Our hand-guided stackers carry pallets between production and block storage, and we can no longer staff them. We want a driverless pallet stacker, a forklift robot, to do the same runs by itself.

1. Load: 1,400 kg, centred 600 mm from the fork heels, lifted 1,600 mm at 0.1 m/s or more.
2. Pallets: open 1,000 x 1,200 mm to EN 13698-2, entered from the 1,000 mm side. On each side of a centre block 150 mm wide there is an opening at least 300 mm wide and 100 mm high, with no board across the floor.
3. Size with forks down: at most 2,350 mm long, 1,100 mm wide and 2,400 mm high. It must turn within a radius of 2,000 mm.
4. Own mass: at most 1,100 kg, because of a mezzanine.
5. Floor: level indoor concrete, dry, 5 to 40 °C, with door sills up to 8 mm. Travel speed at least 1.3 m/s.
6. Duty: 20 pallets an hour over 60 m, for 6 hours between charges.
7. Charging: unattended, within 2.5 hours, at our existing 24 V, 100 A stations. Their two contacts are 44 mm apart, 520 mm above the floor, on the truck's left as seen looking along the forks.
8. Safety: ISO 3691-4. It stops for people in its path in both directions. A standing person can reach a stop button from either side. A power cut stops the truck and holds the load.
9. Route finding: nothing laid in or painted on the floor.
10. Service: the battery comes out with only one cover removed.
11. Volume and cost: 300 a year, build cost near €22,000, and no more than €15,000 for tooling in all.
12. Maker: a steel fabrication shop that stocks plate, bar and tube in inch sizes. It has no foundry and no stamping presses.

The designer's answer:

**Getting 1,400 kg through a 100 mm opening**

1. *Support under the load.* The payload weighs 13.7 kN.
   - A counterbalanced truck carries it about 750 ahead of its front axle. With ballast 600 behind that axle it needs 1,400 × 750 / 600 = 1,750 kg, against 1,100 allowed.
   - Straddle legs outside a 1,000 pallet need about 1,250 of width, against 1,100.
   - So two legs lie under the forks and enter the pallet with them. The load rollers stand 832 ahead of the heels, beyond the load centre, and no ballast is needed.

2. *The height budget.* The rollers are 80 high, the legs end 81.7 above the floor, and the fork's 6.35 top sheet lies between 83.7 and 90. That leaves 10 under the pallet's deck. The forks are 180 wide and 680 over both, so each clears the centre block by 85 and the outer block by 35.

3. *Forks.* A solid fork would leave no room for the leg, so each is an inverted U of S355 sheet, 62 deep. Two 19 mm stiffeners stand beside the leg, 5 clear of it. The heel moment is 6,867 N × 600 = 4.1 kN m. The stiffeners alone (2 × 19.05 × 55.35² / 6 = 19,450 mm³) would carry it at 212 MPa, against a yield of 345. The fork passes through the carriage plate and is welded to both its faces.

4. *Legs.* Bars of 101.6 x 57.15 in S355. The payload puts 13,734 × 1,248 / 1,480 = 11.6 kN on the rollers, or 5.8 kN a leg. At the base plate's edge, 890 behind, this gives 93 MPa. Two rollers in a rocker share each leg's load. The rocker turns ±6°, which lets one roller stand 11 above the other. Sills are crossed with the forks raised off the legs.

**A mast that may be 2.4 m high**

5. *One stage.* A telescopic mast would be lower, but it adds a second pair of uprights and four rollers. The height limit doesn't ask for it, and the cost aim speaks against it. The uprights end at 2,055.

6. *Ram and chains.* A direct cylinder with 1,600 of stroke can't stand under a carriage that starts near the floor. One cylinder of 800 stroke lifts two chain pulleys instead, and the carriage moves twice as far. Payload and about 130 kg of carriage need 30 kN at the ram. Its 55 bore gives 38 kN at 16 MPa. A pump of 8.2 l/min moves the forks at 115 mm/s. Closed valves hold the load, and a burst valve guards the hose.

7. *Rollers.* The carriage's rollers stand 310 apart, and the upper pair rises into notches of the top tie. The chains pull 656 behind the load centre: 13,734 × 656 / 310 / 2 = 14.5 kN a roller, or 15 with the carriage's weight. On a 34 wide contact that is 0.418 × √(15,000 × 210,000 / (34 × 44.2)) = 605 MPa. S355 first yields at about 635.

8. *Mast to chassis.* Pins at 145 and screwed pads at 740 hold the mast. The pads pull with 13,734 × 718 / 595 = 16.6 kN, or 4.1 kN for each of four M12 screws. No hole breaks into a roller track.

**One wheel that drives and steers**

9. *Layout.* Two driven wheels would need two gearboxes and two controllers. One 250 wheel on the centreline, steered ±90°, turns the truck about the middle of its load rollers, within 1,780. Two sprung casters steady it. Each is preloaded with 1.2 kN and yields 10, so the drive wheel keeps its grip on a sill.

10. *Traction.* Rolling at 2 % of 2,350 kg takes 461 N, or 58 N m at the wheel. The 1.5 kW motor through 21:1 gives 110 N m, and 230 at peak. At 2,400 rpm the truck does 1.5 m/s. The gearbox bears 500 N m. The 20 N m brake puts 420 on it.

11. *Steering.* With 8 kN on the wheel, scrub takes about 0.7 × 8,000 × 0.02 = 112 N m. A 400 W servo through 220:1 gives 200 N m at 80°/s. The ring gear is also the turntable, under a four-point slewing bearing.

12. *Energy.* An hour's work takes about 220 Wh for lifting, 290 for travel and 150 for electronics and brake. The 24 V, 200 Ah lithium battery holds 4.8 kWh.

**Seeing the route and the people**

13. *Navigation.* A lidar with its base at 2,045 looks over the mast, so the floor stays untouched. Raised forks and load hide the sector ahead of them.

14. *Stopping.* Two laser scanners watch from the drive end's corners, and a sensor looks ahead from each fork tip. Two channels each cut drive torque, one battery contactor, the pump and the lowering valve, and drop the brake. Forks first, the truck keeps to 0.3 m/s. Stop buttons sit at 1,545 on both sides of the cabinet.

**What a fabrication shop makes 300 times a year**

- Chassis, carriage, gantry and brackets: laser-cut plate, bent where needed, welded and powder-coated. Base plate, legs, uprights, forks and the carriage's main plates are S355; most other pieces are S235.
- Legs, uprights, blocks and posts: sawn from inch bar, mast channel and tube.
- Gantry and skirt go in with 1.9 of play a side and are shimmed, which allows for weld distortion.
- Pins, axles, pulleys and pinions: turned; gears hobbed; chain pulleys and steering pinion case-hardened.
- Cover: ABS, vacuum-formed over one male tool. An injection mould would exceed the whole tooling budget, so this is the only forming tool. It needs draft and round corners.
- Cabinet: 1.9 sheet, folded and welded.
- Bought: drive gearbox, motors, slewing bearing, cylinder, power pack, chains, mast rollers, casters, battery, sensors and controllers.

**Cables and hose**

- The carriage's two cables, for sensors and camera, run over a sheave on the crosshead, at a radius of eight diameters, to a spring tensioner.
- The motor leads loop over the steering axis.
- The harness climbs inside the posts.
- The pressure hose passes beside the battery's way out.

**Order of assembly**

1. Weld and coat the frames; fit tandems and casters.
2. Shim, pin and screw the mast on; stand the cylinder in it.
3. Lower the carriage into the channels from above; add crosshead and top tie.
4. Fit gantry and power pack, then lower in the drive on its deck and add the power panel.
5. Add skirt, scanners, bumper, lid, cabinet, lidar and cover.
6. Lower the battery in last and close the hatch.

**Check against the brief**

- Load and lift: 1,400 kg at 600, 1,600 mm, 115 mm/s. Met by calculation; proof load and stability to be tested.
- Pallets: met, with 10 free above the forks and 35 beside them. The forks don't fit 800 wide pallets.
- Size: 2,105 long, 971 wide over bumper and charging box, 2,135 high over the lidar. Met. Turning radius 1,780, met.
- Mass: budget 850 kg; a sum of the pieces comes nearer 950. Met either way, to be weighed.
- Speed: 1.5 m/s drive end first, met; forks first the truck is held to 0.3, which misses the 1.3. May all longer runs go drive end first?
- Sills: tandems and casters follow 10. Laden, the load rollers need at least 11.6 kN / 2 × 0.75 = 4.3 kN to climb 8, against 1.8 kN of peak pull, so the truck crosses only with momentum and can't start against a sill. To be tested. The start against a sill is missed, and larger rollers don't fit under the pallet. May each sill get a ramp 100 long on both sides? With rolling, the pull then falls to about 11.6 × 8 / 100 + 0.46 = 1.4 kN.
- 5 to 40 °C: heat in the closed cabinet is to be tested. The battery's maker must confirm that it takes 100 A at 5 °C.
- Duty: 20 pallets an hour leave 180 s each, of which 120 m of travel takes 80. The battery lasts 4,800 / 660 = 7.3 h when new. But 6 h take 83 % of it, so once aged to 80 % it falls short: a larger battery or a date for its exchange has to be worked out. Both to be tested on the route.
- Charging: 200 Ah at 100 A takes 2 h, with the contacts at 522, 44 apart, on the left. Met by calculation; docking to be tested.
- Stop buttons: at 1,545, within the 600 to 1,700 of ISO 13850, met. Power cut: the spring-applied brake falls in and the valves close, met. Unmarked floor: the lidar needs no marks, met; its route finding is to be tested on site.
- People in the path: drive end first, to be tested to ISO 3691-4. Forks first, missed, and ISO 3691-4 with it: only the fork tips are watched, at creep speed. The side plates also hide a wedge along each flank, so routes need side clearance. Further safety scanners at the mast end must watch the full width ahead of the forks and both flanks, and stop the truck before it touches anyone. How they see past a carried pallet has to be worked out; they add cost and perhaps width.
- Bumper: it gives only 13 before the scanner guards touch, and the charging box stands 19 outside it. It can't stop the truck from travel speed, so the scanners' fields must do so before contact, and those along the flanks must take in the charging box.
- Battery: out through the hatch alone, after two screws and two plugs. Met.
- Cost: not costed, nor is the tooling; both need quotes. The single-stage mast, single drive, cut and bent plate and one forming tool serve it.
- Maker: nothing is cast or stamped in the shop, met. The mast channel isn't in its stock and must be bought in.
- Weak spots: with a dynamic factor of 1.25 the tracks see 676 MPa, past first yield but under the shakedown limit of 4 × 355 / √3 = 820, so they will bed in. At relief pressure the carriage presses the top tie with 17.7 kN, which would bring rear M8 screws of class 8.8 close to their proof load of 21 kN. The tie's screws must be of class 10.9, with 30 kN, which the model doesn't specify yet. The weld toe on the fork's top is estimated at 160 MPa and is ground; its fatigue life has to be worked out before release. All three are to be tested.

The model that follows doesn't yet have the further scanners. They and the fatigue life of the forks' welds hold up its release, and until then the truck may not run among people. The ramps and the direction of the longer runs wait for your answer.

design.py (build123d, millimetres) builds the pieces and their assembly, and ends with product, the parts list, where each made piece names the folder of its shop programs. Its other words: bodies: what moves as one, the first standing still; joins: how the copies of a body hold; joints: a tree, each at 0 in the pose drawn; stops: copies that meet at the end of a range; loops: pins that close a linkage; couples: gears, screws, belts and cables; rolls: how it runs on the floor; springs: their two ends; cables: drawn only; order: each copy with the way it comes from, and how far; show: about six seconds of the product at work; along: threaded on before the wire is fixed; carries: the load of its use; yearly: how many are made in a year; spec: the ratings, loads, sizes and flows of such a product; drives: what moves each axis; tools: tool points with their payload; unit: two parts of one bought reducer or screw. Part 1 of 6:

FILE: design.py
"""Driverless pallet stacker, 1400 kg, 1600 mm lift. The forks point to -x; the origin is on the floor under the mast."""

import math
from functools import cache

from build123d import *


SIDES = (-1, 1)
UP, DOWN, AFT, FORE, FAR, NEAR = (0, 0, 1), (0, 0, -1), (1, 0, 0), (-1, 0, 0), (0, 1, 0), (0, -1, 0)

# Stock is in inch sizes; sheet and plate are named by their nearest millimetre
T2, T3, T5, T6, T8, T10, T13, T19 = 1.9, 3.04, 4.76, 6.35, 7.94, 9.53, 12.7, 19.05
BEND_R = {T2: 2, T3: 3.5, T5: 8, T6: 11}
WELD_GAP, LEAD_IN, PIN_PLAY = 0.3, 0.5, 0.08
CLEAR = {4: 4.5, 5: 5.5, 6: 6.6, 8: 9, 10: 11, 12: 13.5, 16: 17.5}
CLINCH = {5: (6.4, 8.7, 2), 6: (8.7, 11, 4)}  # hole, body and height of a self-clinching nut
PITCH = {3: 0.5, 4: 0.7, 5: 0.8, 6: 1, 8: 1.25, 10: 1.5, 12: 1.75, 16: 2}

# Mast
LIFT = 1600
MAST_DEPTH, MAST_WIDTH, MAST_WALL = 4.75 * IN, 2.125 * IN, 0.625 * IN
TRACK_GAP = MAST_DEPTH - 2 * MAST_WALL  # 0.5 over the standard 88.4 combined roller
MAST_X, MAST_Y, MAST_TOP = MAST_DEPTH / 2, 352, 2055
BEAM_Z, BEAM_HEIGHT = 1090, 3 * IN
LOWER_TIE_Z, LOWER_TIE_HEIGHT = 230, 2 * IN
PAD_DEPTH, PAD_WIDTH, PAD_HEIGHT, PAD_Z = 1.5 * IN, 2 * IN, 100, 690
PAD_Y, PAD_HOLES = MAST_Y - PAD_WIDTH / 2, (25, 75)
TIE_HOLES = [(s * (MAST_X - MAST_WALL / 2), 44) for s in SIDES]  # near the flanges' tips, next to where the carriage meets the tie
ZONE_SWITCH_Y, ZONE_SWITCH_Z = -320, (400, 1865)
ZONE_SWITCH_HOLES, ZONE_NOSE, ZONE_GAP = [(33, s * 11) for s in SIDES], (58, 80), 4
BONDING_Z = 410  # the mast's bonding screw
FOOT_PIN_D, FOOT_PIN_Z, FOOT_PIN_HEAD = 25, 145, (44, 8)
FOOT_PIN_NECK, FOOT_PIN_NECK_WIDTH = 21, 12
FOOT_BOSS, FOOT_SHIM, FOOT_SHIMS = (2.5 * IN, 90), 1.5, 2  # the fitter takes as many rings as the two weldments leave room for
FOOT_PLAY = FOOT_SHIMS * FOOT_SHIM
FOOT_BLOCK, FOOT_TOP, FOOT_Y = (6 * IN, 1.25 * IN), 98, MAST_Y + T19 + FOOT_PLAY
PIVOT_BLOCK, PIVOT_BOLT_X = (108, 4 * IN), 35
PIVOT_TOP = FOOT_TOP + PIVOT_BLOCK[1]

# Chassis
BASE_Z = 45
FLOOR = BASE_Z + T19
HALF_WIDTH = 455
INSIDE = HALF_WIDTH - T8
SHIMMED, SIDE_SHIM = INSIDE - T2, (76, 36)  # gantry and skirt go in with play, and are packed out to the side plates
FRONT, PARTITION, REAR = MAST_X + PAD_DEPTH, 335, 720
BAY = PARTITION + T6
WALL_TOP = 835
LID_REST, LEAD_WINDOW, LEAD_WINDOW_AT, LEAD_WINDOW_R = (250, 865), (290, 85), (55, 567), 25
LEDGE_X, LEDGE_Y, LEDGE_R = 726, 462, 76
BUMPER_X, BUMPER_Y, BUMPER_R, BUMPER_TOP = 785, 476, 90, 78
BUMPER_WALL, BUMPER_FLANGE, BUMPER_LEAD = 3, 22, (684, -285)
SIDE_TOP, SIDE_SLOPE, SIDE_END, SIDE_SWEEP = 840, 7, 492, 302
SKIRT_Y, SKIRT_ANGLE, SKIRT_TOP, SKIRT_CORNER_TOP = 318, 26, 246, 273
CORNER_LENGTH = (SHIMMED - SKIRT_Y) / math.cos(math.radians(SKIRT_ANGLE))
CORNER_X = REAR - CORNER_LENGTH * math.sin(math.radians(SKIRT_ANGLE))
SKIRT_SCREW_Z, SKIRT_SIDE_X = (90, 185), (512, 540)
EARTH_SCREW, SKIRT_EARTH_Y = (180, 88), -143  # the bonding points of chassis and skirt, for insulation tests
REFLECTOR_HOLES = [(400, z) for z in (592, 674)]  # blanked threads for the charger's docking reflector
WEB_Y, WEB_END = 192, 690
CASTER_TOP, CASTER_SHIMS = 180, 3  # a shim comes out for each 3 that the drive tyre wears
SHELF_Z, SHELF_END = CASTER_TOP + CASTER_SHIMS * T3, 615
SHIELD_Y, SHIELD_Z, SHIELD_DEPTH = 330, (790, 1065), 80
SHIELD_HOLES = [(y, 812) for y in (-250, -90, 90, 250)]
LID_LEDGE, LID_SCREWS = 290, (130, 265)
HATCH_X, HATCH_OPENING, HATCH_SIZE = 141, (182, 612), (206, 648)
HATCH_SCREWS = [(HATCH_X + a * 55, b * (HATCH_OPENING[1] + HATCH_SIZE[1]) / 4) for a in SIDES for b in SIDES]
CHARGER_AT, CHARGER_SIZE = (290, 503), (175, 235, 40)
CONTACT_AT, CONTACT_WINDOW = (272, 522), (85, 110)
CONTACT_HOLES = [(CONTACT_AT[0] + a * 30, CONTACT_AT[1] + b * 72) for a in SIDES for b in SIDES]
BUMPER_SCREWS = [(x, s * (LEDGE_Y - BUMPER_FLANGE / 2)) for s in SIDES for x in (140, 370, 600)] + [(LEDGE_X - BUMPER_FLANGE / 2, y) for y in (-330, -110, 110, 330)]

# Support legs and load rollers, under the forks
FORK_Y = 250  # 680 over both forks, for the 1000 side of an open 1000 x 1200 pallet to EN 13698-2
LEG_WIDTH, LEG_HEIGHT, LEG_Z, LEG_TIP = 4 * IN, 2.25 * IN, 24.5, -835
LEG_TOP = LEG_Z + LEG_HEIGHT
MAST_FOOT = LEG_TOP + 8  # the uprights hang on their pins, and end above the legs and their welds
TANDEM_X, TANDEM_PITCH, AXLE_D, PIVOT_HEAD, PIVOT_THREAD = -950, 106, 20, (28, 4), (8, 17)
AXLE_GROUND, AXLE_NECK, AXLE_NECK_WIDTH = AXLE_D - 0.02, 18, 6.5  # g6: the axle slides through bearings and rockers
ROLLER_D, ROLLER_WIDTH, SHIM = 80, 70, 2
ROCKER_Y = ROLLER_WIDTH / 2 + SHIM
CHEEK_Y = LEG_WIDTH / 2 + T10
ROCKER_HEIGHT, ROCK, BRIDGE_WIDTH = 48, 6, 1.25 * IN
BRIDGE_Z = ROCKER_HEIGHT / 2 / math.cos(math.radians(ROCK)) + BRIDGE_WIDTH / 2 * math.tan(math.radians(ROCK))

# Casters
CASTER_X, CASTER_Y, CASTER_D, CASTER_TRAIL = 500, 315, 125, 40
CASTER_PLATE, CASTER_BOLT = (110, 13), 42
CASTER_HOLES = [(a * CASTER_BOLT, b * CASTER_BOLT) for a in SIDES for b in SIDES]
ARM_PIVOT, ARM_PEG, ARM_SWING = (-88, 82), 44, (0, 4.5)  # preloaded against its stop, so that the truck doesn't sway; beyond that load the wheel rises 10
CASTER_SPRING_X, CASTER_SPRING_Z = -48, (61, 140)

# Carriage and forks
HEEL, FORK_LENGTH, FORK_WIDTH, FORK_TOP, FORK_DEPTH = -118, 1200, 180, 90, 62
FORK_LOW = FORK_TOP - FORK_DEPTH
NOSE_LENGTH, NOSE_ANGLE, NOSE_TAPER = 90, 14, 20
BACK = HEEL + T13
CARRIAGE_Y, CARRIAGE_TOP, CARRIAGE_R, RIM_WIDTH, RIM_FOOT = 415, 545, 50, 22, 60
BAR_TOP, STIFFENER_LENGTH, RIB_DEPTH, RIB_TOP = FORK_TOP - T6 - WELD_GAP, 570, 40, 500
BAR_OFFSET = 65.5  # the stiffeners stand where the fork's bends begin, 5 clear of the leg
BRACKET_Y, GUIDE_Z, GUIDE_D, GUIDE_RING = 270, (130, 440), 88.4, (9, 45)  # 15 kN a roller and 605 MPa on its track at the rated load
STUB_D, STUB_DEPTH, STUB_END, RACE_D = 45, 13, 33, 55
GUIDE_HEAD_D, GUIDE_HEAD_Z, GUIDE_HOLES, SIDE_PLAY = 66, 39, [(s * 19, 0) for s in SIDES], 0.2
BRACKET_EAR, BRACKET_END, BRACKET_R, FLAG_WIDTH, FLAG_Z = 40, 53, 20, 1.25 * IN, (120, 420)
LEAD_TUBE_D, LEAD_TUBE_WALL, LEAD_TUBE_X, LEAD_TUBE_Z = 0.3125 * IN, 1, (-1053, -138), 68
LEAD_TUBE_Y = FORK_Y - FORK_WIDTH / 2 + T6 + LEAD_TUBE_D / 2
ANCHOR_SHELF_Z, ANCHOR_SHELF_END = 200, -38
RIB_HOLE_Z, SHELF_HOLE_X, SHELF_HOLES_Y = 300, -87, (80, 215)
TIP_SENSOR_X, TIP_SENSOR_Z, PALLET_SENSOR = -1188, 46, (230, FORK_TOP + 22)  # the pallet sensors face the middle of a 144 pallet's deck
CAMERA_Z, CAMERA_HOLES = 140, (-72, 72)
FORK_BOX_AT, FORK_BOX_HOLES = (96, 420), (-46, 46)

# Ram, crosshead and chains
RAM_X, BARREL_D, BARREL_TOP, ROD_D, BORE_D = -12, 70, 1290, 45, 55
RAM_FOOT_D, RAM_FOOT_Z = 24, FLOOR - 12
PULLEY_Y, PULLEY_Z, PULLEY_WIDTH, PULLEY_D = 148, 1373, 34, 104
CHAIN_R, CHAIN_PITCH, CHAIN_HEIGHT, CHAIN_LINKS = 50, 0.625 * IN, 15, 8
PULLEY_BEARING, CIRCLIP_GROOVE = (30, 62, 23.8), (65, 2.15)  # 3206-2RS, DIN 472
TREAD_WIDTH, TREAD_CORNER, PULLEY_LIP_D, PULLEY_SEAT_D = 25, 1.5, 55, PULLEY_BEARING[1] - 0.02
SHEAVE_Y, SHEAVE_WIDTH, SHEAVE_BORE = 118.5, 24, 40
FLEX_D, FLEX_PITCH = 6.5, 10  # the forks' two flexing cables
FLEX_R = 8 * FLEX_D
TENSIONER_Z, TENSIONER_TRAVEL, TENSIONER_HOLES = 610, (-40, 30), [(s * 23, 85) for s in SIDES]  # pays out for 2 % of chain wear, takes up a slack chain
TENSIONER_SPRING_Z, TENSIONER_GRIP = (53, 163), (262, 285)
HEAD_D, HEAD_FLAT, FLAT_LENGTH, SPIGOT_D, SPIGOT_DEPTH = 2.5 * IN, 25, 50, 30, 7
JOURNAL_Y, JOURNAL_THREAD = PULLEY_Y - PULLEY_BEARING[2] / 2, (10, 18)
GUARD_Y, GUARD_R, GUARD_RISE = 167, 60, 15
ANCHOR_LUG = (1.75 * IN, 1.5 * IN)
CLAMP_Z = BEAM_Z + BEAM_HEIGHT / 2
ENCODER_AT, ENCODER_HOLES, WIRE_X = (-16, -90), (-38, 38), -46
JUNCTION_Z, JUNCTION_HOLES, JUNCTION_INLET, FLEX_INLET, GLAND = 1018, (-60, 60), -110, 24, 14
CLIP_RISE, LOW_LEAD_Y = 4.2, -255

# Drive and steering
DRIVE_X, WHEEL_D, WHEEL_WIDTH = 530, 250, 80
HELICAL_RATIO, BEVEL_RATIO, LAYSHAFT_Y = 3.5, 6, 90
MODULE, GEAR_TEETH, PINION_TEETH, BACKLASH, PLANETARY_RATIO = 3, 110, 20, 0.12, 40
STEER_RANGE, PINION_ANGLE, GAUGE_ANGLE = 90, 225, 135  # the steering encoder gauges the gear by a pinion of its own
GEAR_Z, PILOT_D, RING_D, RING_RECESS = 290, 110, 290, 2
SEAT_Z = GEAR_Z + T19 - RING_RECESS
DECK_Z = 356
DECK_TOP = DECK_Z + T19
RING_HEIGHT, RING_BOLT_R, RING_SPIGOT_D = 35, 134, 200
MOTOR_TOP, BRAKE_TOP, ENCODER_TOP, LOOP_Z = 540, 590, 622, 672
INPUT_SEAT, INPUT_TOP = 271, 296
PINION_Z, PINION_FACE, PINION_HEIGHT, PINION_BORE = 288, 23, 40, 22
SERVO_Z, NOSE_D, COLLAR_SCREW = 470, 70, (11.5, 457)
GAUGE_CASE, GAUGE_SPIGOT, GAUGE_SHAFT, GAUGE_FLAT = (58, 62), (36, 10), (10, 20), 4  # clamping flange 58: diameter and length of each
GAUGE_POCKET_D, GAUGE_SEAT = 60, DECK_Z + 6
GAUGE_PINION_Z, GAUGE_PINION_FACE, GAUGE_PINION_HEIGHT, GAUGE_HUB, GAUGE_SCREW_Z = 296, 12, 54, 24, 44


def around(radius, *angles):
    return [(radius * math.cos(math.radians(a)), radius * math.sin(math.radians(a))) for a in angles]


PINION_AT, GAUGE_AT = around(MODULE * (GEAR_TEETH + PINION_TEETH) / 2, PINION_ANGLE, GAUGE_ANGLE)
PINION_TURN, GAUGE_TURN = (angle - 180 + (angle * GEAR_TEETH / 360 % 1 + 0.5) * 360 / PINION_TEETH for angle in (PINION_ANGLE, GAUGE_ANGLE))
GAUGE_HOLES = around(24, 15, 135, 255)
DIAGONALS = (45, 135, 225, 315)
GEARBOX_HOLES = around(100, 20, 160, 210, 270, 330)
MOTOR_HOLES = around(84, *DIAGONALS)
OUTER_RING_HOLES = around(RING_BOLT_R, *range(20, 360, 45))
INNER_RING_HOLES = around(110, *range(20, 360, 45))
STRIKER = around(RING_BOLT_R, 180)
STEER_STOPS = around(RING_BOLT_R, 78, 282)
STEER_SWITCHES = around(RING_BOLT_R, 90, 180, 270)
PLANETARY_HOLES, SERVO_HOLES = around(52, *DIAGONALS), around(35, *DIAGONALS)
BRAKE_HOLES, MOTOR_ENCODER_HOLES, WHEEL_HOLES = around(56, 60, 180, 300), around(35, 90, 270), around(40, *range(0, 360, 72))
DECK_HOLES_X = (375, 470, 660)

# Battery, power pack and power panel
BATTERY_DEPTH, BATTERY_Y, BATTERY_TOP, BATTERY_LUG = 160, 300, 500, 6
BATTERY_HOLES = [(s * 225, BATTERY_TOP + 25) for s in SIDES]
# The battery's plugs: middle (x, y), size, the side that the leads leave by, and their places along it
PLUGS = {
    "Battery plug": ((270, 35), (60, 100, 64), AFT, {"minus": -34, "data": -12, "plus": 12, "pump minus": 34}),
    "Charge plug": ((272, -200), (70, 40, 50), NEAR, {"plus": -22, "minus": 22}),
}
PACK_X, PACK_Y, PACK_Z, PACK_HEIGHT = 412, 305, 505, 80
PACK_HOLES, VALVE_Z = [(PACK_Y + s * 41, PACK_Z + 65) for s in SIDES], PACK_Z + PACK_HEIGHT / 2
HOSE_Y, HOSE_Z, HOSE_SLOT_Y, PORT_X = 346, 525, 260, 42
MAST_DUCT = (388, 768)
PANEL_Y, PANEL_Z = (-392, 234), (630, 830)
PANEL_HOLES = [(y, z) for y in (-238, 213) for z in (642, 818)]
ISOLATOR_AT, KEY_SWITCH_AT, LID_INLET = (285, 310), (285, 378), (21, 60)

# Cover
COVER_FRONT, COVER_FOOT, COVER_TOP, COVER_WALL = 483, 232, 903, 2.85
COVER_REAR, COVER_SIDE, COVER_CORNER_Y = 714, 438, 316
COVER_LEAN, COVER_CORNER_LEAN, COVER_DRAFT = 2.6, 5, 3
COVER_WAIST, SHOULDER_SLOPE, BROW_LEAN = (604, 756), 30, 21
CROWN_R, CROWN_TILT = 1450, 30
COVER_R = {"corner": 50, "waist": 60, "shoulder": 26, "pocket": 10}
RECESS_WIDTH, RECESS_Z, RECESS_DEPTH, RECESS_RUN = 320, 135, 12, 330
POCKET_ANGLE, POCKET_RISE, POCKET_SIZE, POCKET_DEPTH = 10, 104, (62, 44), 7
POCKET_PLATE, POCKET_SEAT, POCKET_HOLES = (114, 70), 3, [(a * 50, b * 28) for a in SIDES for b in SIDES]
LUG_Z, LUG_SIZE, LUG_HOLES = 636, (60, 135), (-40, 40)
LUG_FOOT, LUG_FOOT_HOLE = 17, 9.5

# Gantry, cabinet and lidar
POST_DEPTH, POST_WIDTH, POST_WALL, POST_FRONT, POST_TOP = 3 * IN, 1.5 * IN, 0.125 * IN, 405, 1945
POST_X, POST_REAR = POST_FRONT + POST_DEPTH / 2, POST_FRONT + POST_DEPTH
POST_Y, POST_INSIDE, POST_FOOT = SHIMMED - POST_WIDTH / 2, SHIMMED - POST_WIDTH, SHELF_Z + T13
POST_BOLT_X, POST_BOLT_Z = 22, (610, 850)
POST_HOLES = [(s * POST_BOLT_X, z) for s in SIDES for z in POST_BOLT_Z]
BEACON_HOLES = [(s * 15, 1872) for s in SIDES]  # blanked threads for a warning light
SLEEVE_D, SLEEVE_WALL, SLEEVE_HOLE = 0.5 * IN, 1.5, 12.8
DUCT_D, DUCT_Z, RIVET_NUT = 44, (300, 760, 1540), (7, 12)
CROSS_TUBE_Z = (1412, POST_TOP - POST_WIDTH)
BACK_PLATE_Z = (CROSS_TUBE_Z[0] + POST_WIDTH, CROSS_TUBE_Z[1])
CABINET_WIDTH, CABINET_HEIGHT, CABINET_Z, CABINET_DEPTH = 786, 347, 1635.5, 199
DOOR_X, DOOR_R, DOOR_SWING = 717, 5, 100
DOOR_DEPTH = DOOR_X - POST_REAR - CABINET_DEPTH
CABINET_HOLES = [(a * 355, CABINET_Z + b * 140) for a in SIDES for b in SIDES]
INLETS, INLET_D = [(s * 320, 1640) for s in SIDES], 32
VENT_AT = (611, -180)
SCREEN_Z, SCREEN_SIZE = 1649, (244, 152)
SCREEN_STUDS = [(a * 95, SCREEN_Z + b * 92) for a in SIDES for b in SIDES]
LAMPS = [(-163, 1724 - k * 39) for k in range(4)]
BUTTONS = [(179, 1719 - k * 61) for k in range(3)]
LATCH_Y, LATCH_Z, LATCH_PEG = 231, 1510, 52
SIDE_HOLE_X, STOP_BUTTON_Z, ALARM_Z, ALARM_HOLES = 593, 1545, 1760, (-40, 40)
HINGE_X, HINGE_Y, HINGE_PITCH = (665, 696), 260, (-17, 17)
HINGE_HOLES = [s * HINGE_Y + d for s in SIDES for d in HINGE_PITCH]
STAY_FOOT, STAY_HEAD, STAY_STROKE, STAY_OFF = (645, 1505), (696, 1740), 118, 10  # the hinges' stop comes 5 before the stroke's end
DOOR_TERMINAL, DOOR_TERMINAL_HOLES = (-270, 1700), (-52, 52)
TERMINAL_STUDS = [(DOOR_TERMINAL[0] + y, DOOR_TERMINAL[1]) for y in DOOR_TERMINAL_HOLES]
RAIL_Y, RAIL_Z, RAIL_HOLES = (-335, -20), 1720, (-320, -180, -35)
BOARD_AT, BOARD_SIZE, STANDOFF = (-200, 1545), (150, 100, 1.6), 10
PLUG_X, PLUG_Y, PLUG_HEIGHT = (-56, -32, -4, 40), 40, 10
BOARD_HOLES = [(a * (BOARD_SIZE[0] / 2 - 5), b * (BOARD_SIZE[1] / 2 - 5)) for a in SIDES for b in SIDES]
LIDAR_X, LIDAR_Z, LIDAR_HOLES = 600, 2045, around(60, *DIAGONALS)
STAND_WIDTH, STAND_END, STAND_DEPTH, STAND_TUBE = 220, 690, 70, 2.5 * IN
STAND_HOLES = [(POST_X - 10, s * 60) for s in SIDES]
ANTENNAS = [(662, s * 72) for s in SIDES]  # under the lidar's plane
SCANNER_Z, SCANNER_BRACKET, SCANNER_BRACKET_R = 161, (115, 122, 75), 30
SCANNER_BRACKET_HOLES = [(a * 46, b * 34) for a in SIDES for b in SIDES]
SCANNER_OUT, SCANNER_HOLES = 40, (-22, 22)

# Bought electrics: middle (y, z), size, and the place of each socket or stud on the face
CONTACTOR = {"in": (0, 34), "out": (0, -34), "coil": (-14, 0)}
PANEL_UNITS = {
    "Traction controller": ((-320, 730), (140, 160, 60), {"plus": (45, 55), "minus": (45, 10), "U": (-25, -55), "V": (0, -55), "W": (25, -55), "data": (-45, 55), "feedback": (-45, 0), "STO": (52, -30)}),
    "Steering drive": ((-188, 730), (80, 120, 45), {"supply": (15, 40), "motor": (-18, -40), "feedback": (18, -40), "STO": (-22, 0)}),
    "Converter": ((-107, 730), (70, 120, 45), {"in": (0, -35), "out": (0, 35)}),
    "Distribution block": ((-21, 730), (90, 150, 45), {"harness": (-28, 60), "traction": (28, 60), "steering": (-28, 30), "24 V": (0, 30), "edge": (-28, 0), "key": (0, 0), "switched": (28, 0),
                                                       "converter": (-28, -30), "battery": (0, -30), "plus": (28, -30), "switches": (-28, -60), "minus": (0, -60)}),
    "Main fuse": ((47, 730), (34, 120, 35), {"in": (0, -42), "out": (0, 42)}),
    "Main contactor": ((95, 730), (50, 90, 70), {**CONTACTOR, "mirror": (14, 0)}),
    "Second contactor": ((150, 730), (50, 90, 70), {**CONTACTOR, "mirror": (14, 0)}),
    "Pump contactor": ((205, 730), (50, 90, 70), CONTACTOR),
    "Stop terminal": ((-300, 550), (100, 70, 36), {"cabinet": (-32, 18), "STO": (0, 18), "coils": (32, 18), "brake": (-32, -18), "valve": (0, -18), "mirrors": (32, -18)}),
    "Computer": ((150, 1680), (220, 150, 60), {"supply": (-85, 45), "network": (-85, 0), "screen": (-85, -45), "CAN": (-55, 45)}),
}
RAIL_UNITS = {"Terminal strip": (-290, 70, 50), "Safety controller": (-208, 90, 110), "IO module": (-138, 45, 110), "Ethernet switch": (-90, 45, 100), "Wireless client": (-46, 38, 100)}
SOCKET = 8


# ---------------------------------------------------------------- features, used inside a builder


def block(x, y, z, mode=Mode.ADD):
    """A box between the given limits."""
    with Locations((x[0], y[0], z[0])):
        Box(x[1] - x[0], y[1] - y[0], z[1] - z[0], align=Align.MIN, mode=mode)


def rod(d, start, way, length, mode=Mode.ADD):
    with Locations(Plane(start, z_dir=way)):
        Cylinder(d / 2, length, align=(Align.CENTER, Align.CENTER, Align.MIN), mode=mode)


def bore(d, start, way, length):
    rod(d, start, way, length, Mode.SUBTRACT)


def holes(d, points):
    """Round holes in the open sketch."""
    with Locations(*points):
        Circle(d / 2, mode=Mode.SUBTRACT)


def window(size, *points, r=6):
    with Locations(*points):
        RectangleRounded(*size, r, mode=Mode.SUBTRACT)


def revolved(profile, at=Plane.XY, mode=Mode.ADD):
    """The outline [(radius, height), ...] turned about the z axis of the plane."""
    with BuildSketch(Plane(at.origin, x_dir=at.x_dir, z_dir=-at.y_dir)) as section:
        Polygon(*profile, align=None)
    revolve(section.sketch, Axis(at.origin, at.z_dir), mode=mode)


def fitting_bore(d, start, way, length, both_ends=True):
    """A reamed or bored hole with its lead-in."""
    r = d / 2
    end = [(r, length - LEAD_IN), (r + LEAD_IN, length)] if both_ends else [(r, length)]
    revolved([(0, 0), (r + LEAD_IN, 0), (r, LEAD_IN), *end, (0, length)], Plane(start, z_dir=way), Mode.SUBTRACT)


def blind_tap(m, start, way, depth):
    """A blind thread, with its core hole drilled three pitches deeper."""
    core, end = (m - PITCH[m]) / 2, depth + 3 * PITCH[m]
    revolved([(0, 0), (m / 2, 0), (m / 2, depth), (core, depth), (core, end), (0, end + 0.6 * core)], Plane(start, z_dir=way), Mode.SUBTRACT)


def bend(edge, span, t, r, angle=90):
    """Bends a sheet on from an edge (x along it, y off the sheet, z to the inside) and gives the plane of the next face."""
    axis = Axis(edge.from_local_coords((0, 0, r)), edge.x_dir)
    with BuildSketch(Plane(edge.origin, x_dir=edge.x_dir, z_dir=-edge.y_dir)) as cut:
        with Locations((span[0], -t)):
            Rectangle(span[1] - span[0], t, align=Align.MIN)
    revolve(cut.sketch, axis, angle)
    return Plane(edge.location * Pos(0, 0, r) * Rot(angle, 0, 0) * Pos(0, 0, -r))


def flange(edge, span, t, r, length, angle=90, wing=0):
    """A bend and a straight flange, which may be a wing wider at both ends; gives the plane of its far edge."""
    face = bend(edge, span, t, r, angle)
    with BuildSketch(face) as leg:
        with Locations((span[0] - wing, 0)):
            Rectangle(span[1] - span[0] + 2 * wing, length, align=Align.MIN)
    extrude(leg.sketch, t, dir=-face.z_dir)
    return Plane(face.location * Pos(0, length, 0))


def edge_at(point, outward, inside=UP):
    return Plane(point, x_dir=Vector(outward).cross(Vector(inside)), z_dir=inside)


def pan(width, height, depth, t, r):
    """A tray on z = 0 with four folded sides, whose corners close to 0.3."""
    x, y = width / 2 - r - t, height / 2 - r - t
    block((-x, x), (-y, y), (0, t))
    for s in SIDES:
        flange(edge_at((s * x, 0, t), (s, 0, 0)), (-y, y), t, r, depth - r - t, wing=r)
        flange(edge_at((0, s * y, t), (0, s, 0)), (-x, x), t, r, depth - r - t, wing=r - 0.3)


def gear_outline(teeth):
    """Involute teeth of 20 degrees, the first on +x."""
    pitch = MODULE * teeth / 2
    base, tip, root = pitch * math.cos(math.radians(20)), pitch + MODULE, pitch - 1.25 * MODULE
    involute = lambda r: math.sqrt((r / base) ** 2 - 1) - math.acos(base / r)
    half = lambda r: math.degrees((math.pi * MODULE / 2 - BACKLASH) / (2 * pitch) + involute(pitch) - involute(max(r, base)))
    at = lambda r, side: around(r, side * half(r))[0]
    start, step = max(base, root), 360 / teeth
    with BuildLine(mode=Mode.PRIVATE) as tooth:
        for side in SIDES:
            ThreePointArc(*(at(r, side) for r in (start, (start + tip) / 2, tip)))
            if root < base:
                Line(at(root, side), at(base, side))
        ThreePointArc(at(tip, -1), at(tip, 0), at(tip, 1))
        ThreePointArc(at(root, 1), *around(root, step / 2, step - half(root)))
    return Face(Wire([edge.rotate(Axis.Z, k * step) for k in range(teeth) for edge in tooth.edges()]))


def tube(d_in, d_out, length, broken=None):
    """A plain ring, as a piece; the edges of one diameter may be broken."""
    with BuildPart() as ring:
        revolved([(d_in / 2, 0), (d_out / 2, 0), (d_out / 2, length), (d_in / 2, length)])
        if broken:
            chamfer([e for e in ring.edges().filter_by(GeomType.CIRCLE) if math.isclose(2 * e.radius, broken)], LEAD_IN)
    return ring.part


# ---------------------------------------------------------------- frames that several pieces share


def lengthwise(y, t):
    """For a plate drawn in (x, z), with its middle at y."""
    return Location(Plane.XZ.offset(-y - t / 2))


def crosswise(x):
    """For a piece drawn in (y, z), which grows rearward from x."""
    return Location(Plane.YZ.offset(x))


def seat(point, out):
    """For a screw, nut or button whose z points out of the work."""
    return Location(Plane(point, z_dir=out))


def corner(side):
    """The outer face of a skirt corner, at the scanner's height: y up, z outward."""
    out = Vector(math.cos(math.radians(SKIRT_ANGLE)), side * math.sin(math.radians(SKIRT_ANGLE)), 0)
    return Location(Plane(((REAR + CORNER_X) / 2, side * (SKIRT_Y + SHIMMED) / 2, SCANNER_Z), x_dir=Vector(UP).cross(out), z_dir=out))


def tan(angle):
    return math.tan(math.radians(angle))


def cover_side(side):
    """The cover's side, under the middle of its lug: x rearward, z outward."""
    out, x = Vector(tan(COVER_DRAFT), side, tan(COVER_LEAN)), POST_REAR + LUG_SIZE[0] / 2
    y = COVER_SIDE - (x - COVER_FRONT) * out.X - (LUG_Z - COVER_FOOT) * out.Z
    return Location(Plane((x, side * y, LUG_Z), x_dir=out.cross(Vector(AFT)).cross(out), z_dir=out))


def crown_axis():
    """Shoulder and brow arch about it."""
    x, z = around(1, CROWN_TILT)[0]
    return Axis((COVER_WAIST[0] - x * CROWN_R, 0, COVER_WAIST[1] - z * CROWN_R), (-z, 0, x))


def pocket_face():
    """The brow, over the middle of its pocket: y up, z outward."""
    (x, z), crown = around(1, BROW_LEAN)[0], crown_axis()
    middle = Vector(COVER_WAIST[0] - z * POCKET_RISE, 0, COVER_WAIST[1] + x * POCKET_RISE)
    arm, out = (v.rotate(crown, POCKET_ANGLE) for v in (middle - crown.position, Vector(x, 0, z)))
    return Plane(crown.position + arm, x_dir=Vector(UP).cross(out), z_dir=out)


# The lug is bent outward, so that its foot lies flat on the post: the plane of the foot's free face, y outward
LUG_BEND, LUG_R = Plane(cover_side(1)).z_dir.get_angle(Vector(AFT)), BEND_R[T3]
LUG_START = (T3 + LUG_R) * tan(LUG_BEND / 2) - LUG_SIZE[0] / 2 / math.sin(math.radians(LUG_BEND))
LUG_EDGE = edge_at((LUG_START, 0, T3), FORE)
LUG_FOOT_FACE = LUG_EDGE.location * Pos(0, 0, LUG_R) * Rot(LUG_BEND, 0, 0) * Pos(0, 0, -LUG_R)
LUG_SEATS = [[cover_side(s) * LUG_FOOT_FACE * Pos(u, LUG_FOOT_HOLE) for u in LUG_HOLES] for s in SIDES]
POCKET = Location(pocket_face().offset(-POCKET_SEAT))
LID = Pos(FRONT + 2, 0, SIDE_TOP) * Rot(0, -SIDE_SLOPE, 0) * Pos(0, 0, -T3)
DRIVE = Pos(DRIVE_X, 0, 0)
PINION, GAUGE = DRIVE * Pos(*PINION_AT), DRIVE * Pos(*GAUGE_AT)
WHEEL = DRIVE * Pos(0, 0, WHEEL_D / 2) * Rot(-90, 0, 0)
CROSSHEAD = Pos(RAM_X, 0, PULLEY_Z)
TENSIONER = Pos(RAM_X + FLEX_R, SHEAVE_Y, TENSIONER_Z)
DOOR = Location(Plane((DOOR_X, 0, CABINET_Z), x_dir=NEAR, z_dir=FORE))
CABINET_TOP, CABINET_BACK = CABINET_Z + CABINET_HEIGHT / 2, POST_REAR + T2


def along_y(side):
    """Turns a round piece so that its z points to that side."""
    return Rot(-90 * side, 0, 0)


def tandem(side):
    return Pos(TANDEM_X, side * FORK_Y, ROLLER_D / 2)


def unit_holes(name):
    (y, z), (width, height, _), _ = PANEL_UNITS[name]
    across = (-width / 2 + 12, width / 2 - 12) if width > 100 else (0,)
    return [(y + a, z + b * (height / 2 + 7)) for a in across for b in SIDES]


POWER_UNITS = [name for name in PANEL_UNITS if name not in ("Stop terminal", "Computer")]


# ---------------------------------------------------------------- chassis


def make_base_plate():
    with BuildPart() as base:
        with BuildSketch() as plan:
            with BuildLine():
                Polyline((-MAST_X, 0), (-MAST_X, FOOT_Y), (FRONT, FOOT_Y), (FRONT, LEDGE_Y), (LEDGE_X, LEDGE_Y), (LEDGE_X, 0))
                mirror(about=Plane.XZ)
            make_face()
            fillet([v for v in plan.vertices() if v.X == LEDGE_X and abs(v.Y) > 1], LEDGE_R)
            with Locations(*[(BAY, s * FORK_Y) for s in SIDES]):
                Rectangle(500, LEG_WIDTH + 2 * WELD_GAP, align=(Align.MAX, Align.CENTER), mode=Mode.SUBTRACT)
            holes(330, [(DRIVE_X, 0)])
            holes(224, [(CASTER_X, s * CASTER_Y) for s in SIDES])
            holes(RAM_FOOT_D + 0.5, [(RAM_X, 0)])
            holes(26, [BUMPER_LEAD])
            holes(5, [(ENCODER_AT[0], ENCODER_AT[1] + y) for y in ENCODER_HOLES])
        extrude(amount=T19)
        for x, y in BUMPER_SCREWS:
            blind_tap(5, (x, y, 0), UP, 11)
    return base.part


def make_ram_sill():
    """Doubles the base plate under the cylinder. It stops short of the legs, so that no weld ends near their tension faces"""
    with BuildPart() as sill:
        with BuildSketch():
            with Locations((-MAST_X, 0)):
                Rectangle(MAST_X + FRONT, 2 * (FORK_Y - 15) - LEG_WIDTH, align=(Align.MIN, Align.CENTER))
            holes(38, [(RAM_X, 0)])
        extrude(amount=T13)
    return sill.part


def make_mast_stay():
    """Leads the mast's pull from the bulkhead into side plate and partition, past the battery's way out"""
    front, ear, inner = FRONT + T6, PAD_Y - 30, BATTERY_Y + 26
    with BuildPart() as stay:
        with BuildSketch() as plan:
            Polygon((front, ear), (front + 8, ear), (front + 18, inner), (PARTITION, inner), (PARTITION, INSIDE), (front, INSIDE), align=None)
            fillet(plan.vertices().sort_by_distance((front + 18, inner))[0], 6)
        extrude(amount=T6)
    return stay.part


def make_leg():
    with BuildPart() as leg:
        block((0, BAY - LEG_TIP), (-LEG_WIDTH / 2, LEG_WIDTH / 2), (-LEG_HEIGHT / 2, LEG_HEIGHT / 2))
    return leg.part


def make_leg_cheek():
    top, bottom = LEG_TOP - ROLLER_D / 2 - 6, LEG_Z - ROLLER_D / 2 + 6
    with BuildPart() as cheek:
        with BuildSketch() as side:
            Polygon((-100, -8), (-70, -22), (70, -22), (115, bottom), (250, bottom), (250, top), (-85, top), (-100, 18), align=None)
            fillet(side.vertices(), 6)
        extrude(amount=T10)
        fitting_bore(AXLE_D, (0, 0, 0), UP, T10)
    return cheek.part


def make_leg_bridge():
    """Ties the cheeks, and stops the tandem's rocking."""
    with BuildPart() as bridge:
        block((-BRIDGE_WIDTH / 2, BRIDGE_WIDTH / 2), (-LEG_WIDTH / 2, LEG_WIDTH / 2), (0, T6))
    return bridge.part


def cross_wall():
    """The outline of bulkhead and partition, notched over the legs."""
    with BuildSketch() as wall:
        with Locations((0, FLOOR)):
            Rectangle(2 * INSIDE, WALL_TOP - FLOOR, align=(Align.CENTER, Align.MIN))
        with Locations(*[(s * FORK_Y, LEG_TOP) for s in SIDES]):
            Rectangle(LEG_WIDTH + 2 * WELD_GAP, 40, align=(Align.CENTER, Align.MAX), mode=Mode.SUBTRACT)
    return wall.sketch


def make_bulkhead():
    with BuildPart() as wall:
        with BuildSketch():
            add(cross_wall())
            holes(CLEAR[12], [(s * PAD_Y, PAD_Z + z) for s in SIDES for z in PAD_HOLES])
            holes(6, SHIELD_HOLES + [(SHEAVE_Y + y, TENSIONER_Z + z) for y, z in TENSIONER_HOLES])
            window((80, 36), (HOSE_SLOT_Y, HOSE_Z), r=17)
        extrude(amount=T6)
    return wall.part


def make_partition():
    """Its raised middle carries the lid"""
    with BuildPart() as wall:
        with BuildSketch():
            add(cross_wall())
            with Locations((0, LID_REST[1])):
                RectangleRounded(2 * LID_REST[0], 80, 10, align=(Align.CENTER, Align.MAX))
            holes(8, BATTERY_HOLES)
            holes(CLEAR[10], PACK_HOLES)
            holes(26, [(HOSE_Y, HOSE_Z)])
            holes(INLET_D, [MAST_DUCT])
            holes(6, PANEL_HOLES)
            holes(5, unit_holes("Stop terminal"))
            window(LEAD_WINDOW, LEAD_WINDOW_AT, r=LEAD_WINDOW_R)
            window((150, 260), *[(s * 310, 340) for s in SIDES], r=40)
        extrude(amount=T6)
    return wall.part


def side_outline():
    top = lambda x: SIDE_TOP + (x - FRONT - 2) * tan(SIDE_SLOPE)
    end = CORNER_X - 9
    with BuildSketch() as side:
        Polygon((FRONT, FLOOR), (end, FLOOR), (end, SKIRT_CORNER_TOP), (SIDE_END, SIDE_SWEEP), (SIDE_END, top(SIDE_END)), (FRONT, top(FRONT)), align=None)
        fillet(side.vertices().sort_by_distance((SIDE_END, SIDE_SWEEP))[0], 50)
        fillet(side.vertices().sort_by(Axis.Y)[-2:], 10)
        holes(CLEAR[8], [(POST_X + x, z) for x, z in POST_HOLES])
        holes(CLEAR[6], [(x, SKIRT_SCREW_Z[0]) for x in SKIRT_SIDE_X])
        holes(6, [EARTH_SCREW])
    return side.sketch


def make_far_side_plate():
    with BuildPart() as plate:
        extrude(side_outline(), T8)
    return plate.part


def make_near_side_plate():
    with BuildPart() as plate:
        with BuildSketch():
            add(side_outline())
            window([v + 6 for v in CONTACT_WINDOW], CONTACT_AT, r=4)
            holes(6, CONTACT_HOLES + REFLECTOR_HOLES)
        extrude(amount=T8)
    return plate.part


def make_drive_web():
    end, step = REAR - T5, COVER_FOOT - 0.5
    with BuildPart() as web:
        with BuildSketch():
            Polygon((BAY, FLOOR), (end, FLOOR), (end, step), (WEB_END, step), (WEB_END, DECK_Z), (BAY, DECK_Z), align=None)
            window((220, 70), (DRIVE_X, 265), r=30)
        extrude(amount=T19)
        for x in DECK_HOLES_X:
            blind_tap(10, (x, DECK_Z, T19 / 2), NEAR, 20)
        for z in SKIRT_SCREW_Z:
            blind_tap(8, (end, z, T19 / 2), FORE, 15)
    return web.part


def make_caster_shelf():
    inner = WEB_Y + T19 / 2
    with BuildPart() as shelf:
        with BuildSketch():
            with Locations((BAY, 0)):
                Rectangle(SHELF_END - BAY, INSIDE - inner, align=(Align.MIN, Align.CENTER))
            holes(10, [(CASTER_X + x, CASTER_Y - (INSIDE + inner) / 2 + y) for x, y in CASTER_HOLES])
        extrude(amount=T13)
    return shelf.part


def slotted_shim(size, t, m, slots, reach):
    """Its slots are open toward -x, so that it slides out when the screws are slackened."""
    with BuildPart() as shim:
        with BuildSketch():
            RectangleRounded(*size, 4)
            with Locations(*[(reach - size[0] / 2, y) for y in slots]):
                SlotCenterToCenter(size[0], CLEAR[m], mode=Mode.SUBTRACT)
        extrude(amount=t)
    return shim.part


def make_caster_shim():
    return slotted_shim((CASTER_PLATE[0] + 20, CASTER_PLATE[0] + 4), T3, 10, [s * CASTER_BOLT for s in SIDES], CASTER_BOLT)


def make_side_shim():
    """Drawn at the nominal gap; the fitter packs each place to suit"""
    return slotted_shim(SIDE_SHIM, T2, 8, [0], POST_BOLT_X)


def make_foot_block():
    length, width = FOOT_BLOCK
    with BuildPart() as foot:
        block((-length / 2, length / 2), (-width / 2, width / 2), (BASE_Z, FOOT_TOP))
        for s in SIDES:
            blind_tap(12, (length / 2 - FRONT + s * PIVOT_BOLT_X, 0, FOOT_TOP), DOWN, 22)
    return foot.part


def make_pivot_block():
    half, width = PIVOT_BLOCK[0] / 2, FOOT_BLOCK[1]
    with BuildPart() as pivot:
        block((-half, half), (-width / 2, width / 2), (FOOT_TOP, PIVOT_TOP))
        fitting_bore(FOOT_PIN_D, (0, -width / 2, FOOT_PIN_Z), FAR, width)
        bore(10, (0, 0, PIVOT_TOP), DOWN, PIVOT_TOP - FOOT_PIN_Z)  # for the pin's set screw
        bore(CLEAR[10], (0, 0, PIVOT_TOP), DOWN, 20)
        for s in SIDES:
            bore(CLEAR[12], (s * PIVOT_BOLT_X, 0, PIVOT_TOP), DOWN, PIVOT_BLOCK[1])
    return pivot.part


def headed_pin(d, length, head, edge):
    """The outline of a pin whose head stands on z = 0, from its tip to its top."""
    r, head_r, top = (d - PIN_PLAY) / 2, head[0] / 2, head[1]
    return [(0, -length), (r - 1, -length), (r, 1 - length), (r, 0), (head_r, 0), (head_r, top - edge), (head_r - edge, top), (0, top)]


FOOT_PIN = headed_pin(FOOT_PIN_D, FOOT_BLOCK[1] + T19, FOOT_PIN_HEAD, 2)
NECK_Z = [(s * FOOT_PIN_NECK_WIDTH - FOOT_BLOCK[1]) / 2 for s in SIDES]


def make_foot_pin():
    with BuildPart() as pin:
        revolved(FOOT_PIN)
        revolved([(FOOT_PIN_NECK / 2, z) for z in NECK_Z] + [(FOOT_PIN_D, z) for z in NECK_Z[::-1]], mode=Mode.SUBTRACT)
    return pin.part


def make_lid_ledge():
    with BuildPart() as ledge:
        block((10, LID_LEDGE), (-T19 / 2, T19 / 2), (-T13, 0))
        for x in LID_SCREWS:
            bore(6, (x, 0, 0), DOWN, T13)
    return ledge.part


def make_lid():
    """Its upstand closes the gap under the cover's brow"""
    wide, narrow, post, end = INSIDE - 1.5, POST_INSIDE - 3, 302, 374
    with BuildPart() as lid:
        with BuildSketch() as plan:
            Polygon((0, -wide), (post, -wide), (post, -narrow), (end, -narrow), (end, narrow), (post, narrow), (post, wide), (0, wide), align=None)
            fillet([v for v in plan.vertices() if v.X < end - 1], 3)
            holes(CLEAR[6], [(x, s * (INSIDE - T19 / 2)) for x in LID_SCREWS for s in SIDES])
            holes(22.3, [ISOLATOR_AT, KEY_SWITCH_AT])
            holes(26, [LID_INLET])
            window(HATCH_OPENING, (HATCH_X, 0))
            holes(CLINCH[5][0], HATCH_SCREWS)
        extrude(amount=T3)
        flange(edge_at((end, 0, T3), AFT), (-narrow, narrow), T3, BEND_R[T3], 11)
    return lid.part


def make_hatch():
    """Comes off alone, and the battery lifts out through its opening"""
    with BuildPart() as hatch:
        with BuildSketch():
            with Locations((HATCH_X, 0)):
                RectangleRounded(*HATCH_SIZE, 8)
            holes(CLEAR[5], HATCH_SCREWS)
        extrude(amount=T2)
    return hatch.part


def make_shield():
    r, above_lid = BEND_R[T3], 856
    flat = SHIELD_Y - r - T3
    with BuildPart() as shield:
        with BuildSketch():
            with Locations((0, SHIELD_Z[0])):
                Rectangle(2 * flat - 2 * T3, SHIELD_Z[1] - SHIELD_Z[0], align=(Align.CENTER, Align.MIN))
            with Locations((0, above_lid)):
                Rectangle(2 * flat, SHIELD_Z[1] - above_lid, align=(Align.CENTER, Align.MIN))
            holes(CLEAR[6], SHIELD_HOLES)
            holes(CLEAR[5], [(y, JUNCTION_Z) for y in JUNCTION_HOLES])
            holes(26, [(y, JUNCTION_Z) for y in (FLEX_INLET, JUNCTION_INLET)])
        extrude(amount=T3)
        half = (SHIELD_Z[1] - above_lid) / 2
        for s in SIDES:
            flange(edge_at((s * flat, above_lid + half, T3), (s, 0, 0)), (-half, half), T3, r, SHIELD_DEPTH - r - T3)
    return shield.part


def make_charging_box():
    with BuildPart() as box:
        pan(*CHARGER_SIZE, T3, BEND_R[T3])
        with BuildSketch():
            with Locations((CHARGER_AT[0] - CONTACT_AT[0], CONTACT_AT[1] - CHARGER_AT[1])):
                RectangleRounded(*CONTACT_WINDOW, 3)
        extrude(amount=T3, mode=Mode.SUBTRACT)
    return box.part


def make_skirt():
    """Rear face on z = 0, seen from inside; x runs across the truck and y up."""
    r, turn = BEND_R[T5], 90 - SKIRT_ANGLE
    first, second = ((r + T5) * tan(a / 2) for a in (SKIRT_ANGLE, turn))
    length, middle, reach = CORNER_LENGTH - first - second, CORNER_LENGTH / 2 - first, CORNER_X - second
    with BuildPart() as skirt:
        block((0, SKIRT_Y - first), (FLOOR, SKIRT_TOP), (0, T5))
        for z in SKIRT_SCREW_Z:
            bore(CLEAR[8], (WEB_Y, z, 0), UP, T5)
        face = bend(edge_at((SKIRT_Y - first, 0, T5), AFT), (-SKIRT_TOP, -FLOOR), T5, r, SKIRT_ANGLE)
        with BuildSketch(face):
            Polygon((-FLOOR, 0), (-FLOOR, length), (-SKIRT_CORNER_TOP, length), (-SKIRT_TOP, 0), align=None)
            holes(CLINCH[6][0], [(-SCANNER_Z - z, middle + v) for v, z in SCANNER_BRACKET_HOLES])
            window((40, 40), (-SCANNER_Z + 35, middle), r=10)
        extrude(amount=-T5)
        face = bend(Plane(face.location * Pos(0, length)), (-SKIRT_CORNER_TOP, -FLOOR), T5, r, turn)
        with BuildSketch(face):
            tongue, full = reach - SIDE_END, reach - SHELF_END - 3
            Polygon((-FLOOR, 0), (-FLOOR, tongue), (-SHELF_Z + 15, tongue), (-SHELF_Z + 15, full), (-SKIRT_CORNER_TOP, full), (-SKIRT_CORNER_TOP, 0), align=None)
            holes(CLINCH[6][0], [(-SKIRT_SCREW_Z[0], reach - x) for x in SKIRT_SIDE_X])
        extrude(amount=-T5)
        mirror(about=Plane.YZ)
        bore(6, (-SKIRT_EARTH_Y, EARTH_SCREW[1], 0), UP, T5)
    return skirt.part


def make_scanner_bracket():
    (width, height, depth), r = SCANNER_BRACKET, BEND_R[T3]
    half, flat, lip = height / 2, height / 2 - r - T3, width / 2 - SCANNER_BRACKET_R
    with BuildPart() as bracket:
        with BuildSketch():
            Rectangle(width, 2 * flat)
            holes(CLEAR[6], SCANNER_BRACKET_HOLES)
            holes(20, [(0, -35)])
        extrude(amount=T3)
        for s, length in zip(SIDES, (depth - r - T3, depth - 2 * (r + T3))):
            face = bend(edge_at((0, s * flat, T3), (0, s, 0)), (-width / 2, width / 2), T3, r)
            with BuildSketch(face) as guard:
                Rectangle(width, length, align=(Align.CENTER, Align.MIN))
                fillet(guard.vertices().group_by(Axis.Y)[-1], SCANNER_BRACKET_R)
            extrude(amount=-T3)
        flange(Plane(face.location * Pos(0, length)), (-lip, lip), T3, r, 14)
        for x in SCANNER_HOLES:
            bore(CLEAR[5], (x, -half, SCANNER_OUT), FAR, T3)
    return bracket.part


# ---------------------------------------------------------------- tandem rollers


def make_rocker():
    with BuildPart() as rocker:
        with BuildSketch():
            SlotCenterToCenter(TANDEM_PITCH, ROCKER_HEIGHT)
        extrude(amount=T13)
        for k in (-1, 0, 1):
            fitting_bore(AXLE_D, (k * TANDEM_PITCH / 2, 0, 0), UP, T13)
        for s in SIDES:
            bore(6, (s * TANDEM_PITCH / 2, 0, T13 / 2), (s, 0, 0), ROCKER_HEIGHT)
    return rocker.part


AXLE_END, AXLE_CHAMFER = ROCKER_Y + T13, 0.8
AXLE_NECK_Z = [ROCKER_Y + (T13 + s * AXLE_NECK_WIDTH) / 2 for s in SIDES]


def make_roller_axle():
    """A set screw bears in each neck, where its burr doesn't hinder drawing the axle."""
    with BuildPart() as axle:
        Cylinder(AXLE_GROUND / 2, 2 * AXLE_END)
        chamfer(axle.edges().filter_by(GeomType.CIRCLE), AXLE_CHAMFER)
        for s in SIDES:
            revolved([(AXLE_NECK / 2, s * z) for z in AXLE_NECK_Z] + [(AXLE_D, s * z) for z in AXLE_NECK_Z[::-1]], mode=Mode.SUBTRACT)
    return axle.part


BEARING_6204, BEARING_6205 = (20, 47, 14), (25, 52, 15)
ROLLER_SPACER = (AXLE_D + 0.5, 26, ROLLER_WIDTH - 2 * BEARING_6204[2])


def make_roller_spacer():
    """Lies between the bearings' inner rings, so that no thrust goes through the balls."""
    return tube(*ROLLER_SPACER)


PIVOT_LENGTH = 2 * CHEEK_Y - 0.3
PIVOT_PIN = headed_pin(AXLE_D, PIVOT_LENGTH, PIVOT_HEAD, 1)


def make_pivot_pin():
    with BuildPart() as pin:
        revolved(PIVOT_PIN)
        blind_tap(PIVOT_THREAD[0], (0, 0, -PIVOT_LENGTH), UP, PIVOT_THREAD[1])
    return pin.part

# ---------------------------------------------------------------- mast


def make_upright():
    """The channel's back lies on y = 0, its flanges point to +y. No hole breaks into its tracks."""
    with BuildPart() as upright:
        block((-MAST_X, MAST_X), (0, MAST_WIDTH), (MAST_FOOT, MAST_TOP))
        block((-TRACK_GAP / 2, TRACK_GAP / 2), (MAST_WALL, MAST_WIDTH), (MAST_FOOT, MAST_TOP), Mode.SUBTRACT)
        blind_tap(6, (0, 0, BONDING_Z), FAR, 7.5)
        for x, y in TIE_HOLES:
            blind_tap(8, (x, y, MAST_TOP), DOWN, 19)
    return upright.part


def make_foot_boss():
    """Takes the foot pin on the upright's back"""
    width, height = FOOT_BOSS
    with BuildPart() as boss:
        block((-width / 2, width / 2), (-T19 / 2, T19 / 2), (-height / 2, height / 2))
        fitting_bore(FOOT_PIN_D, (0, -T19 / 2, 0), FAR, T19)
    return boss.part


def make_cross_beam():
    with BuildPart() as beam:
        block((0, T19), (-MAST_Y + 8, MAST_Y - 8), (0, BEAM_HEIGHT))
        for s in SIDES:
            bore(CLEAR[10], (0, s * (BARREL_D / 2 + 5), BEAM_HEIGHT / 2), AFT, T19)
    return beam.part


def make_lower_tie():
    with BuildPart() as tie:
        block((0, T13), (-MAST_Y + 8, MAST_Y - 8), (0, LOWER_TIE_HEIGHT))
    return tie.part


def make_mast_pad():
    with BuildPart() as pad:
        block((0, PAD_DEPTH), (-PAD_WIDTH / 2, PAD_WIDTH / 2), (0, PAD_HEIGHT))
        for z in PAD_HOLES:
            blind_tap(12, (PAD_DEPTH, 0, z), FORE, 23)
    return pad.part


def make_anchor_lug():
    length, width = ANCHOR_LUG
    with BuildPart() as lug:
        block((-length, 0), (-width / 2, width / 2), (0, BEAM_HEIGHT))
        bore(CLEAR[16], (RAM_X + CHAIN_R - MAST_X, 0, 0), UP, BEAM_HEIGHT)
    return lug.part


def make_saddle():
    with BuildPart() as saddle:
        with BuildSketch():
            with Locations((20, 0)):
                Rectangle(MAST_X - RAM_X - 20, 64, align=(Align.MIN, Align.CENTER))
            holes(BARREL_D, [(0, 0)])
        extrude(amount=T13)
    return saddle.part


def make_switch_plate():
    """Reaches past the upright's flange, so that the switch's screws go in from the front."""
    with BuildPart() as plate:
        with BuildSketch():
            with Locations((ZONE_NOSE[0] - 10, 0)):
                RectangleRounded(72, 56, 4, align=(Align.MAX, Align.CENTER))
            holes(CLEAR[5], ZONE_SWITCH_HOLES)
        extrude(amount=T8)
    return plate.part


def make_top_tie():
    """Bowed to the rear, so that the crosshead rises past it. The upper rollers rise into its notches, and it stops the carriage by the brackets' shoulders."""
    outer, inner, front, track = MAST_Y + 12, BRACKET_Y - 2, -MAST_X - 6, TRACK_GAP / 2 + 1
    web, tip = MAST_Y - MAST_WALL + 1, MAST_Y - MAST_WIDTH
    with BuildPart() as tie:
        with BuildSketch() as plan:
            half = [(95, inner - 45), (track, inner), (track, web), (-track, web), (-track, tip), (front, tip), (front, outer), (95, outer), (155, inner)]
            Polygon(*half, *[(x, -y) for x, y in reversed(half)], align=None)
            fillet([v for v in plan.vertices() if v.X > MAST_X], 40)
            fillet([v for v in plan.vertices() if v.X < MAST_X], 5)
            holes(CLEAR[8], [(x, s * (MAST_Y - y)) for s in SIDES for x, y in TIE_HOLES])
        extrude(amount=T19)
    return tie.part


def crosshead_profile():
    """Half of it, from the middle out."""
    big, step, journal, shoulder, end = HEAD_D / 2, SHEAVE_BORE / 2 - 0.05, PULLEY_BEARING[0] / 2 + 0.005, SHEAVE_Y - SHEAVE_WIDTH / 2 - 0.5, GUARD_Y - 0.5
    return [(big, shoulder - 2), (big - 2, shoulder), (step, shoulder), (step, JOURNAL_Y - 0.5), (step - 0.5, JOURNAL_Y), (journal, JOURNAL_Y), (journal, end - 1), (journal - 1, end), (0, end)]
